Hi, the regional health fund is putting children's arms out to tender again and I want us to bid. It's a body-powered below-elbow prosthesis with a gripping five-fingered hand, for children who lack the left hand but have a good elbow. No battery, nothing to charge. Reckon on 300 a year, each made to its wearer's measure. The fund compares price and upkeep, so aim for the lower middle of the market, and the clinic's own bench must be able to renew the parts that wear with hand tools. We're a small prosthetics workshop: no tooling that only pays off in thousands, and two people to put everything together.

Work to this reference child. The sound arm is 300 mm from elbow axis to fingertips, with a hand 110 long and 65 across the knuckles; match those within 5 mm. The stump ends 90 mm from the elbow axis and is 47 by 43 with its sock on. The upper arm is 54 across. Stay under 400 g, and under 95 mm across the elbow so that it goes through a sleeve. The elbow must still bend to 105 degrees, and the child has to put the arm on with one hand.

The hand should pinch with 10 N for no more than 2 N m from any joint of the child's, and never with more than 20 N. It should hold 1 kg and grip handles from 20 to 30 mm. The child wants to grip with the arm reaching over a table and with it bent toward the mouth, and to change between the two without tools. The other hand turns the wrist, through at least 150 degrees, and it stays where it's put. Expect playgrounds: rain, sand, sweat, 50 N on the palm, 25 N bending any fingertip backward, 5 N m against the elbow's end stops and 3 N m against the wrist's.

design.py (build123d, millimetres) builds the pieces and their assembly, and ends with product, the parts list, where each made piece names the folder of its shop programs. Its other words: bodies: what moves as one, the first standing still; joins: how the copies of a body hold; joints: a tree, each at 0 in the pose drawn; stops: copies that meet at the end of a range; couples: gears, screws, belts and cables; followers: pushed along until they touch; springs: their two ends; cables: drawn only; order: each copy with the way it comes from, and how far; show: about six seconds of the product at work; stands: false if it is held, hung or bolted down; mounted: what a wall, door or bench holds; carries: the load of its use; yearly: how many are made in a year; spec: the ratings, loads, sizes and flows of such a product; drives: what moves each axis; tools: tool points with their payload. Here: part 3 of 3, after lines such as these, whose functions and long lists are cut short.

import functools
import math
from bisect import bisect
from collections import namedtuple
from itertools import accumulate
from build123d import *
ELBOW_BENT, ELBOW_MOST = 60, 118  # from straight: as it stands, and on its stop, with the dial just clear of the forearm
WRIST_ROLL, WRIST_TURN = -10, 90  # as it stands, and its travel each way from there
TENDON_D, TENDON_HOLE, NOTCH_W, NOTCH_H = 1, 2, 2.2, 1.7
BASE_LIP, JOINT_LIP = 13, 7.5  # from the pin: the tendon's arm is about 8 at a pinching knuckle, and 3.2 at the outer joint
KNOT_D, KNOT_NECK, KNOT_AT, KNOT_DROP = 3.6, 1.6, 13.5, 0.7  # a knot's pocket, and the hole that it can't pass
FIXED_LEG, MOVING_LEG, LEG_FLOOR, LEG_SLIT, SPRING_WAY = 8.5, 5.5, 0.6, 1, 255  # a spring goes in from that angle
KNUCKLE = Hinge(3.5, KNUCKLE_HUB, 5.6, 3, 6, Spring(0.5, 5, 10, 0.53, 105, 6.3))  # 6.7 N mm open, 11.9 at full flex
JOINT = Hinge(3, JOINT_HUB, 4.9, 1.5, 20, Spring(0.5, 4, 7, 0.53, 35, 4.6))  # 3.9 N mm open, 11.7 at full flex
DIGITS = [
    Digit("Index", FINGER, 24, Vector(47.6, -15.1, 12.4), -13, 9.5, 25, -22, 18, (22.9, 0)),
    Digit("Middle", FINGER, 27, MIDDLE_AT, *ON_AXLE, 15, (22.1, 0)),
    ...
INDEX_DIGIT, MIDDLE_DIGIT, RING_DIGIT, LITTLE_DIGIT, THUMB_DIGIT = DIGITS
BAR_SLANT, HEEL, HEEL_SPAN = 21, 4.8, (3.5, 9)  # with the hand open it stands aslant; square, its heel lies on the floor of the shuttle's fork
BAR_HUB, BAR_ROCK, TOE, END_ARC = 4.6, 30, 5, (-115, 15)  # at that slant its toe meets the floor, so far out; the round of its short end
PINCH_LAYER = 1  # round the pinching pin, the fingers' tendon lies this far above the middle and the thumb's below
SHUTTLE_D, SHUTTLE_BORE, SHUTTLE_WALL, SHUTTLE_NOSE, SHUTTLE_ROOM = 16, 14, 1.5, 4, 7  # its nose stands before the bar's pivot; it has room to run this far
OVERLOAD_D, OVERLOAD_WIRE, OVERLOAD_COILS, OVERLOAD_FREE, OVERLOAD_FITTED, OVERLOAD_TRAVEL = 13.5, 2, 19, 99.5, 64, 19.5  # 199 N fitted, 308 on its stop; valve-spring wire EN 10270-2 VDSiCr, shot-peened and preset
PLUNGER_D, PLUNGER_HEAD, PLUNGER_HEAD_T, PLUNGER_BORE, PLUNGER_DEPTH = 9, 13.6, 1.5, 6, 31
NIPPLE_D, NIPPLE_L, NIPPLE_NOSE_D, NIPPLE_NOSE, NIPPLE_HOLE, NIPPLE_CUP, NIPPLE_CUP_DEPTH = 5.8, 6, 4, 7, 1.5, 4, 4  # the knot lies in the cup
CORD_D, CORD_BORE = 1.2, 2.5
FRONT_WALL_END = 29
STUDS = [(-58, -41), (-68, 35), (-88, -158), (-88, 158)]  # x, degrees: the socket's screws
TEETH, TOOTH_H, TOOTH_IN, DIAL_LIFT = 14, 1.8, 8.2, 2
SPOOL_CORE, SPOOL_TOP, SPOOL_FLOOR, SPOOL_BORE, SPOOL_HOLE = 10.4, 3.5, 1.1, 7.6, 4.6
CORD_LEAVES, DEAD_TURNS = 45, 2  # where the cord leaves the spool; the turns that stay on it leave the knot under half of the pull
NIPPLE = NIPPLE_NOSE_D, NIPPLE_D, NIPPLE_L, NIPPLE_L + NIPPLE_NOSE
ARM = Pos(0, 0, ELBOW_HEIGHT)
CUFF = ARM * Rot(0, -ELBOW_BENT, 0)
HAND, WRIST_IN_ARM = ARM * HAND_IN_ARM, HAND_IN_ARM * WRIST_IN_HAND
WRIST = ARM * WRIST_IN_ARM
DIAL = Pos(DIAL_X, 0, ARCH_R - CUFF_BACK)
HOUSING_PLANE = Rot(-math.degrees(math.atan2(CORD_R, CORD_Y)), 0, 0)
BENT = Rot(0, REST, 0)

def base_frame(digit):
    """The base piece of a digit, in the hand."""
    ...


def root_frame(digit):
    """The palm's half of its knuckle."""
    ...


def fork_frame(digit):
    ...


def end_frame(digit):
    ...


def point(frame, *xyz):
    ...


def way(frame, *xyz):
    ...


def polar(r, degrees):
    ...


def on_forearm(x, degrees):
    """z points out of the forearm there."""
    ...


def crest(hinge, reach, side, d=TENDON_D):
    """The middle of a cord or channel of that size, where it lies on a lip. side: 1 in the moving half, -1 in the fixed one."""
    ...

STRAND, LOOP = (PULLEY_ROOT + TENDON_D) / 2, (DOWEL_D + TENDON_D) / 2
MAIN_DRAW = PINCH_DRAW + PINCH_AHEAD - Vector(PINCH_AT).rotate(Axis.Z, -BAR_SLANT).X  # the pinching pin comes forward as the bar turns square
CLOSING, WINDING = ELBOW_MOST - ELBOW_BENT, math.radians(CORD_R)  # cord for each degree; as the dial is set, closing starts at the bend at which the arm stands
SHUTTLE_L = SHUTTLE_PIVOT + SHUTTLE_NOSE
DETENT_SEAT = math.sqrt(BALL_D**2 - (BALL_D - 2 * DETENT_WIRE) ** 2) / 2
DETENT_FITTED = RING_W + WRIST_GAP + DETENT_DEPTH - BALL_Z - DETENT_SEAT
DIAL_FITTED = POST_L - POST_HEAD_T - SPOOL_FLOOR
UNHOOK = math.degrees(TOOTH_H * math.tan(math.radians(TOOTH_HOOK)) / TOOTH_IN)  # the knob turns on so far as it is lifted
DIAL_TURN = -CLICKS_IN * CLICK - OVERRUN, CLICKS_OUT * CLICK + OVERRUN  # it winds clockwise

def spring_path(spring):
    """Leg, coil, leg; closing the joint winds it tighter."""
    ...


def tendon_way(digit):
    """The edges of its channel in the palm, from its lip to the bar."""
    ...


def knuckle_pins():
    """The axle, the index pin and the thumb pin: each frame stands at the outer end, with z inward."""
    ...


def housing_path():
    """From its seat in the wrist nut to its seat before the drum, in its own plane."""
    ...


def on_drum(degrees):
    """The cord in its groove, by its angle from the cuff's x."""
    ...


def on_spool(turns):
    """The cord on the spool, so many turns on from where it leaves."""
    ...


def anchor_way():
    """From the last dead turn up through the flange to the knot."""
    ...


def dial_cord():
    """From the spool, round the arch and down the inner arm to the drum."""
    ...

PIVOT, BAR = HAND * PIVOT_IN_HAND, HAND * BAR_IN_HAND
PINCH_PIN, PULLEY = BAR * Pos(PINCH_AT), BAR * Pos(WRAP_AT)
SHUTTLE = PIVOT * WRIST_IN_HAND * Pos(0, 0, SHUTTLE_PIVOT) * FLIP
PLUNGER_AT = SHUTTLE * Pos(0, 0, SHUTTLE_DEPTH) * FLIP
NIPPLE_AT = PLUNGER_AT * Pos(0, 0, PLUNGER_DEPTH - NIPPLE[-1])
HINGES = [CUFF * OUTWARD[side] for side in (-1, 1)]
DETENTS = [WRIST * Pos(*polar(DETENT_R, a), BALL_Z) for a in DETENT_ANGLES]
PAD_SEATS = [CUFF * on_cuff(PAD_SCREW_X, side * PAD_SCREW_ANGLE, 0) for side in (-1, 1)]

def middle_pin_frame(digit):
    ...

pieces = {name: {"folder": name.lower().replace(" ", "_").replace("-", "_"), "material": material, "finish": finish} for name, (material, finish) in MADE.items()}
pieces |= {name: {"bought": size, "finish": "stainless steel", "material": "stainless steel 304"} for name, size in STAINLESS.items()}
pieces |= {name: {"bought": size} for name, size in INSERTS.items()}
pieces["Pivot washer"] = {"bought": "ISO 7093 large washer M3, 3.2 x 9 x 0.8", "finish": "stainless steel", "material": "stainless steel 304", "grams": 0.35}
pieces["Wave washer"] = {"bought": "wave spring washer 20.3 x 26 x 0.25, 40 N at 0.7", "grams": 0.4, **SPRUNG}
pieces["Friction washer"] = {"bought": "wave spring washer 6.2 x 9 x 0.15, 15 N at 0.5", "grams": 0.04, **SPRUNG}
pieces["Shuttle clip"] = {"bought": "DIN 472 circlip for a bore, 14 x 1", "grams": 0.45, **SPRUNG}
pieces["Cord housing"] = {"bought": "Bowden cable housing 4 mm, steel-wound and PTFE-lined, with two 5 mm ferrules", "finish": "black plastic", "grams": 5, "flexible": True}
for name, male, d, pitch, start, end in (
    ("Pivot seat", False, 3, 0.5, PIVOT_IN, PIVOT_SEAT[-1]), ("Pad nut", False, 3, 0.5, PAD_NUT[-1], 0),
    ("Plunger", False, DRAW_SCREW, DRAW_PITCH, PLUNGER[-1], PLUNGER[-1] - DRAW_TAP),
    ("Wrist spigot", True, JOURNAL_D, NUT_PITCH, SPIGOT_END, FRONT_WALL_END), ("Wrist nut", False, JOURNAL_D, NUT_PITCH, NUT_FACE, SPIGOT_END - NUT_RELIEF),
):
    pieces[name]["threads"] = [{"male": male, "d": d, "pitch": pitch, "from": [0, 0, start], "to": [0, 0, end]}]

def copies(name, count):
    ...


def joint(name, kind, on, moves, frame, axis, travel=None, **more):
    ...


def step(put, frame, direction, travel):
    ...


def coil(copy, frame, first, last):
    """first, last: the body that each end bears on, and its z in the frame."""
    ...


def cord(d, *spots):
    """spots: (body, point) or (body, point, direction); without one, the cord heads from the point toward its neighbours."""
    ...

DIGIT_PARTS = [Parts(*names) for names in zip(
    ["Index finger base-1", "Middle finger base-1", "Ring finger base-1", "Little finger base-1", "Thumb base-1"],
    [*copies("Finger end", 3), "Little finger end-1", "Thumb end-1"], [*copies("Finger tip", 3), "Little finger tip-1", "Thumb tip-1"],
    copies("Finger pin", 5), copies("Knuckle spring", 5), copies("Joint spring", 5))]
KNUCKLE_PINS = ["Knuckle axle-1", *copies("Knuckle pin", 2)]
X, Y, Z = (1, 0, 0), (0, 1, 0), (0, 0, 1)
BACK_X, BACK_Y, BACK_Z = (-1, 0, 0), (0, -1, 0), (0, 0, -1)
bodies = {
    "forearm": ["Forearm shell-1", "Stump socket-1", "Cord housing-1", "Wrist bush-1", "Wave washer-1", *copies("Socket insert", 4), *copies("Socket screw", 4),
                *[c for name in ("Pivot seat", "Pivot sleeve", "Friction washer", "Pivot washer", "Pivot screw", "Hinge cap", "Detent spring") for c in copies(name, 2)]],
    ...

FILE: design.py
joints = [
    joint("elbow", "hinge", "forearm", "cuff", ARM, BACK_Y, [-ELBOW_BENT, CLOSING], holds_by=["Friction washer-1", "Elbow bush-1"]),
    # Winding in clicks over the teeth; only letting out needs the lift
    joint("dial", "turn-slide", "cuff", "dial", CUFF * DIAL, Z, {"slide": [0, DIAL_LIFT], "turn": list(DIAL_TURN)},
          after={"dial.slide": DIAL_LIFT, "dial.turn": -UNHOOK}, holds_by=["Dial knob-1", "Cuff arch-1"]),
    joint("wrist", "hinge", "forearm", "hand", WRIST * Pos(0, 0, FRONT_WALL_END - 6), Z, [-WRIST_TURN, WRIST_TURN], holds_by=["Detent ball-1", "Wrist spigot-1"]),
    *[joint(f"detent {k + 1}", "slide", "forearm", f"ball {k + 1}", place, Z, [0, 0.7]) for k, place in enumerate(DETENTS)],
    joint("nipple", "slide", "hand", "nipple", NIPPLE_AT, Z, [-ELBOW_BENT * WINDING, CLOSING * WINDING]),
    joint("shuttle", "slide", "hand", "shuttle", PLUNGER_AT, Z, [0, MAIN_DRAW]),  # until the digits are shut; the bar in its bay keeps it from turning
    joint("plunger", "slide", "shuttle", "plunger", PLUNGER_AT, Z, [0, OVERLOAD_TRAVEL]),
    joint("balance", "hinge", "shuttle", "bar", BAR, Z, [BAR_SLANT - BAR_ROCK, BAR_SLANT]),
    joint("pulley", "hinge", "bar", "pulley", PULLEY, Z),
]
# The bar, the pulley and the loop round the pinching pin share out the pull, so each digit stops on what it meets while the others go on.
# A load on a pad holds its outer joint on the opening stop; the tendon curls that joint when the base piece meets something. The fixed ratios
# give the end of this for the empty hand: the thumb's pad lies on those of index and middle finger, and the bar on its heel, with the other
# two fingers folded at their knuckles. That much tendon wraps them round a handle of 15
couples = [
    {"follows": "nipple", "drive": "elbow", "ratio": WINDING, "cable": True},
    {"follows": "balance", "drive": "shuttle", "ratio": BAR_SLANT / MAIN_DRAW, "cable": True},
]
followers = [
    {"joint": "shuttle", "between": ["Plunger-1", "Cord nipple-1"], "toward": -1},  # the digits' springs draw it back through the tendons
    {"joint": "plunger", "between": ["Plunger-1", "Cord nipple-1"], "toward": -1},
    *[{"joint": f"detent {k}", "between": [f"Detent ball-{k}", "Wrist spigot-1"], "toward": -1} for k in (1, 2)],
]
stops = [
    *[{"joint": "elbow", "at": at, "between": ["Cuff arch-1", "Forearm shell-1"]} for at in (-ELBOW_BENT, CLOSING)],
    {"joint": "dial.slide", "at": DIAL_LIFT, "between": ["Dial knob-1", "Dial post-1"]},
    *[{"joint": "dial.turn", "at": at, "between": ["Dial knob-1", "Cuff arch-1"]} for at in DIAL_TURN],
    {"joint": "balance", "at": BAR_SLANT, "between": ["Balance bar-1", "Shuttle-1"]},
    *[{"joint": "wrist", "at": at, "between": ["Wrist stop pin-1", "Forearm shell-1"]} for at in (-WRIST_TURN, WRIST_TURN)],
]

springs = [
    coil("Dial spring-1", CUFF * DIAL, ("dial", SPOOL_FLOOR), ("cuff", SPOOL_FLOOR + DIAL_FITTED)),
    *[coil(f"Detent spring-{k + 1}", place, (f"ball {k + 1}", DETENT_SEAT), ("forearm", DETENT_SEAT + DETENT_FITTED)) for k, place in enumerate(DETENTS)],
    coil("Overload spring-1", PLUNGER_AT, ("plunger", PLUNGER_HEAD_T), ("shuttle", PLUNGER_HEAD_T + OVERLOAD_FITTED)),
    coil("Take-up spring-1", NIPPLE_AT, ("nipple", NIPPLE_L), ("plunger", NIPPLE[-1])),
]
# The inserts are melted in, and the plug is stuck with silicone that lets go
joins = [
    ["Pad facing-1", "Cuff arch-1", "glue"], ["Cuff pad-1", "Pad facing-1", "glue"], ["Pad lining-1", "Cuff pad-1", "glue"], ["Strap-1", "Pad facing-1", "sew"],
    ["Dial plug-1", "Dial knob-1", "glue"], *[[f"Hinge cap-{k}", f"Pivot washer-{k}", "glue"] for k in (1, 2)],
    *[[c, "Cuff arch-1", "press"] for c in ["Dial insert-1", *copies("Elbow bush", 2), *copies("Pad nut", 2)]],
    *[[c, "Forearm shell-1", "press"] for c in ["Wrist bush-1", *copies("Pivot seat", 2)]],
    *[[c, "Stump socket-1", "press"] for c in copies("Socket insert", 4)],
    *[[c, "Palm-1", "press"] for c in [*KNUCKLE_PINS, *copies("Wrist insert", 3), *copies("Cover insert", 3)]],
    *[[c, "Balance bar-1", "press"] for c in copies("Tendon pin", 2)],
    ["Wrist stop pin-1", "Wrist spigot-1", "press"], ["Shuttle clip-1", "Shuttle-1", "snap"],
]
digit_groups = []
for digit, parts in zip(DIGITS, DIGIT_PARTS):
    name, root, fork = digit.name.lower(), HAND * root_frame(digit), HAND * fork_frame(digit)
    bodies |= {f"{name} base": [parts.base, parts.pin, parts.outer], f"{name} end": [parts.end, parts.tip]}
    joins += [[parts.pin, parts.base, "press"], [parts.tip, parts.end, "overmould"]]
    for (label, on, moves, frame, spring, pair, copy), flex, shut in zip((
        (f"{name} knuckle", "hand", f"{name} base", root, KNUCKLE.spring, [parts.base, "Palm-1"], parts.inner),
        (f"{name} joint", f"{name} base", f"{name} end", fork, JOINT.spring, [parts.end, parts.base], parts.outer),
    ), digit.kind.flex, digit.shut):
        joints.append(joint(label, "hinge", on, moves, frame, Y, [0, flex]))
        stops += [{"joint": label, "at": at, "between": pair} for at in (0, flex)]
        couples += [{"follows": label, "drive": "balance", "ratio": shut / BAR_SLANT, "cable": True}] * bool(shut)
        springs.append({"copy": copy, "from": [on, list(point(frame, spring_path(spring) @ 0))], "to": [moves, list(point(frame, spring_path(spring) @ 1))]})
    digit_groups.append({"group": name, "steps": [  # the tip is pressed on in a hot mould
        {"put": [parts.end]}, {"put": [parts.tip], "in_place": "poured"}, step(parts.outer, fork * BENT * Rot(0, -SPRING_WAY, 0), X, 20), step(parts.base, fork, BACK_X, 20),
        step(parts.pin, middle_pin_frame(digit), Z, 15), step(parts.inner, root * BENT * Rot(0, -SPRING_WAY, 0), X, 20)]})


def tendon(digit):
    """From the knot in the fingertip over its four lips into the bay."""
    name, end, (*bends, last) = digit.name.lower(), HAND * end_frame(digit), tendon_way(digit)
    return [(f"{name} end", point(end, KNOT_AT, 0, -KNOT_DROP)), (f"{name} end", point(end, crest(JOINT, JOINT_LIP, 1))),
            (f"{name} base", point(HAND * fork_frame(digit), crest(JOINT, JOINT_LIP, -1))), (f"{name} base", point(HAND * base_frame(digit), crest(KNUCKLE, BASE_LIP, 1))),
            *[("hand", point(HAND, edge @ 0)) for edge in (*bends, last)],
            *[("shuttle", point(HAND, last @ 1 - last % 1 * SHUTTLE_D / 2))] * (digit is MIDDLE_DIGIT)]  # this one crosses the shuttle's fork


def round_pin(frame, r, z=0.0):
    return [("bar", point(frame, *polar(r, a), z)) for a in range(-90, -271, -45)]


def round_drum(name, frame, degrees):
    return name, point(frame, on_drum(degrees)), way(frame * Rot(0, -degrees, 0), *Z)


# No supply but the wearer's arm: no motor, board or sensor. Braided UHMWPE line, 1 for 1000 N and 1.2 for 1500 N, half of that at a knot.
# Index and middle finger share one tendon, which slips round the pinching pin until both pads bear, however its two knots have settled;
# ring and little finger share one round the pulley. The thumb's has a spliced eye and is tied 1 short: its pad lies under both fingertips
# anywhere from the drawn length to 2 shorter. Shutting the hand on nothing takes about 12 N.
cables = [
    cord(TENDON_D, *tendon(INDEX_DIGIT), *round_pin(PINCH_PIN, LOOP, PINCH_LAYER), *tendon(MIDDLE_DIGIT)[::-1]),
    cord(TENDON_D, *tendon(THUMB_DIGIT), *round_pin(PINCH_PIN, LOOP, -PINCH_LAYER)),
    cord(TENDON_D, *tendon(RING_DIGIT), *round_pin(PULLEY, STRAND), *tendon(LITTLE_DIGIT)[::-1]),
    cord(CORD_D, ("nipple", point(NIPPLE_AT, 0, 0, NIPPLE_CUP_DEPTH)), *[("forearm", point(ARM * HOUSING_PLANE, edge @ 0)) for edge in housing_path()],
         ("forearm", point(ARM * HOUSING_PLANE, housing_path()[-1] @ 1)), round_drum("forearm", ARM, -90), round_drum("cuff", CUFF, -88),
         *[("cuff", point(CUFF, p)) for p in dial_cord()[::-1]],
         *[("dial", point(CUFF * DIAL, p)) for p in (*[on_spool(k / 6) for k in range(1, 6 * DEAD_TURNS + 1)], *anchor_way()[1:])]),
]
# The main cord is tied to length with the dial on its tightest click and the arm bent 4 degrees. It is renewed through the palm's cover and the dial.
# The cords are threaded and knotted as their pieces go in
order = [
    {"put": ["Forearm shell-1"]},
    *[step(copy, hinge, Z, 12) for copy, hinge in zip(copies("Pivot seat", 2), HINGES)],
    step("Wrist bush-1", WRIST, BACK_Z, 20),
    step(copies("Detent spring", 2), WRIST, BACK_Z, 20),
    step(copies("Detent ball", 2), WRIST, BACK_Z, 15),
    {"group": "hand", "steps": [
        {"put": ["Palm-1"]},
        step(copies("Wrist insert", 3), WRIST, Z, 10),
        step(copies("Cover insert", 3), PIVOT, BACK_Z, 30),
        *[s for group, digit in zip(digit_groups, DIGITS) for s in (group, step("@" + group["group"], HAND * root_frame(digit), X, 25))],
        *[step(copy, HAND * pin.frame, BACK_Z, pin.length + 5) for copy, pin in zip(KNUCKLE_PINS, knuckle_pins())],
        {"group": "bar", "steps": [{"put": ["Balance bar-1"]}, step("Pulley-1", BAR, Y, 12), step(copies("Tendon pin", 2), BAR, Z, 10)]},
        step("@bar", PIVOT, BACK_Z, 50),
        {"group": "shuttle", "steps": [
            {"put": ["Shuttle-1"]}, *[step(copy, SHUTTLE, BACK_Z, SHUTTLE_L) for copy in ("Plunger-1", "Overload spring-1", "Spring seat-1", "Shuttle clip-1")],
            *[step(copy, SHUTTLE, Z, 50) for copy in ("Take-up spring-1", "Cord nipple-1")]]},
        step("@shuttle", WRIST, Z, 30),
        step("Balancer pin-1", PIVOT, BACK_Z, 40),
        step("Palm cover-1", PIVOT, BACK_Z, 50),
        step(copies("Cover screw", 3), PIVOT, BACK_Z, 25),
        step("Wrist ring-1", WRIST, Z, 60),
        {"group": "spigot", "steps": [{"put": ["Wrist spigot-1"]}, step("Wrist stop pin-1", WRIST, Z, 10)]},
        step("@spigot", WRIST, Z, 65),
        step(copies("Wrist screw", 3), WRIST, Z, 55)]},
    step("@hand", WRIST, BACK_Z, 50),
    *[step(copy, WRIST, Z, 190) for copy in ("Wave washer-1", "Wrist nut-1")],
    {"put": ["Cord housing-1"], "in_place": "threaded"},
    {"group": "socket", "steps": [{"put": ["Stump socket-1"]}, *[step(copy, ARM * on_forearm(*stud), Z, 10) for copy, stud in zip(copies("Socket insert", 4), STUDS)]]},
    step("@socket", ARM, X, 130),
    *[step(copy, ARM * on_forearm(*stud), Z, 12) for copy, stud in zip(copies("Socket screw", 4), STUDS)],
    {"group": "cuff", "steps": [
        {"put": ["Cuff arch-1"]},
        *[step(copy, CUFF * DIAL, Z, 20) for copy in ("Dial insert-1", "Dial knob-1", "Dial spring-1", "Dial post-1", "Dial screw-1", "Dial plug-1")],
        *[step(copy, CUFF, X, 60) for copy in ("Pad facing-1", "Strap-1")],
        *[s for k, place in enumerate(PAD_SEATS) for s in (step(f"Pad nut-{k + 1}", place, BACK_Z, 10), step(f"Pad screw-{k + 1}", place, Z, 12))],
        *[step(copy, CUFF, X, 60) for copy in ("Cuff pad-1", "Pad lining-1")],
        *[step(copy, hinge, BACK_Z, 10) for copy, hinge in zip(copies("Elbow bush", 2), HINGES)]]},
    step("@cuff", CUFF, X, 50),
    *[step(f"{name}-{k + 1}", hinge, Z, 18) for name in ("Pivot sleeve", "Friction washer", "Pivot washer", "Pivot screw", "Hinge cap") for k, hinge in enumerate(HINGES)],
]

CURLING = "index joint", "middle joint", "thumb joint"

product = {
    "name": "Cord-driven forearm prosthesis, left, child's size",
    "yearly": 300,  # each is sintered to its wearer's measure
    "pieces": pieces,
    "bodies": bodies,
    "joins": joins,
    "joints": joints,
    "stops": stops,
    "followers": followers,
    "couples": couples,
    "springs": springs,
    "cables": cables,
    "order": order,
    "drives": [],  # the wearer's elbow moves everything
    "tools": [{"on": "Palm-1", "at": list(point(HAND, 55, 0, -15)), "payload_kg": 1}],
    "carries": [{"on": ["Palm-1"], "newtons": 50}],
    "stands": False,
    "mounted": ["Stump socket-1"],  # on the wearer's stump
    "show": [
        {"move": {"elbow": -45}, "seconds": 0.7},
        {"move": {"elbow": CLOSING}, "seconds": 1.6},
        {"move": {"elbow": 0}, "seconds": 0.8},
        {"move": {"wrist": 60}, "seconds": 0.7},
        {"move": {"elbow": 15, **{name: 20 for name in CURLING}}, "seconds": 1},
        {"move": {"elbow": 0, "wrist": 0, **{name: 0 for name in CURLING}}, "seconds": 1.2},
    ],
    "spec": {
        "grams": 330,
        "work": [{"drive": "elbow", "by": "arm", "out": f"{digit.name.lower()} knuckle", "travel": digit.shut[0], "newtons": moment}
                 for digit, moment in ((THUMB_DIGIT, 500), (RING_DIGIT, 150))],
        "loads": [
            {"on": "Finger end-2", "newtons": 25, "way": list(way(HAND, *Z))},
            {"joint": "elbow", "newton_metres": 5},  # on its stop
            {"joint": "wrist", "newton_metres": 3},  # on its stop
        ],
    },
}
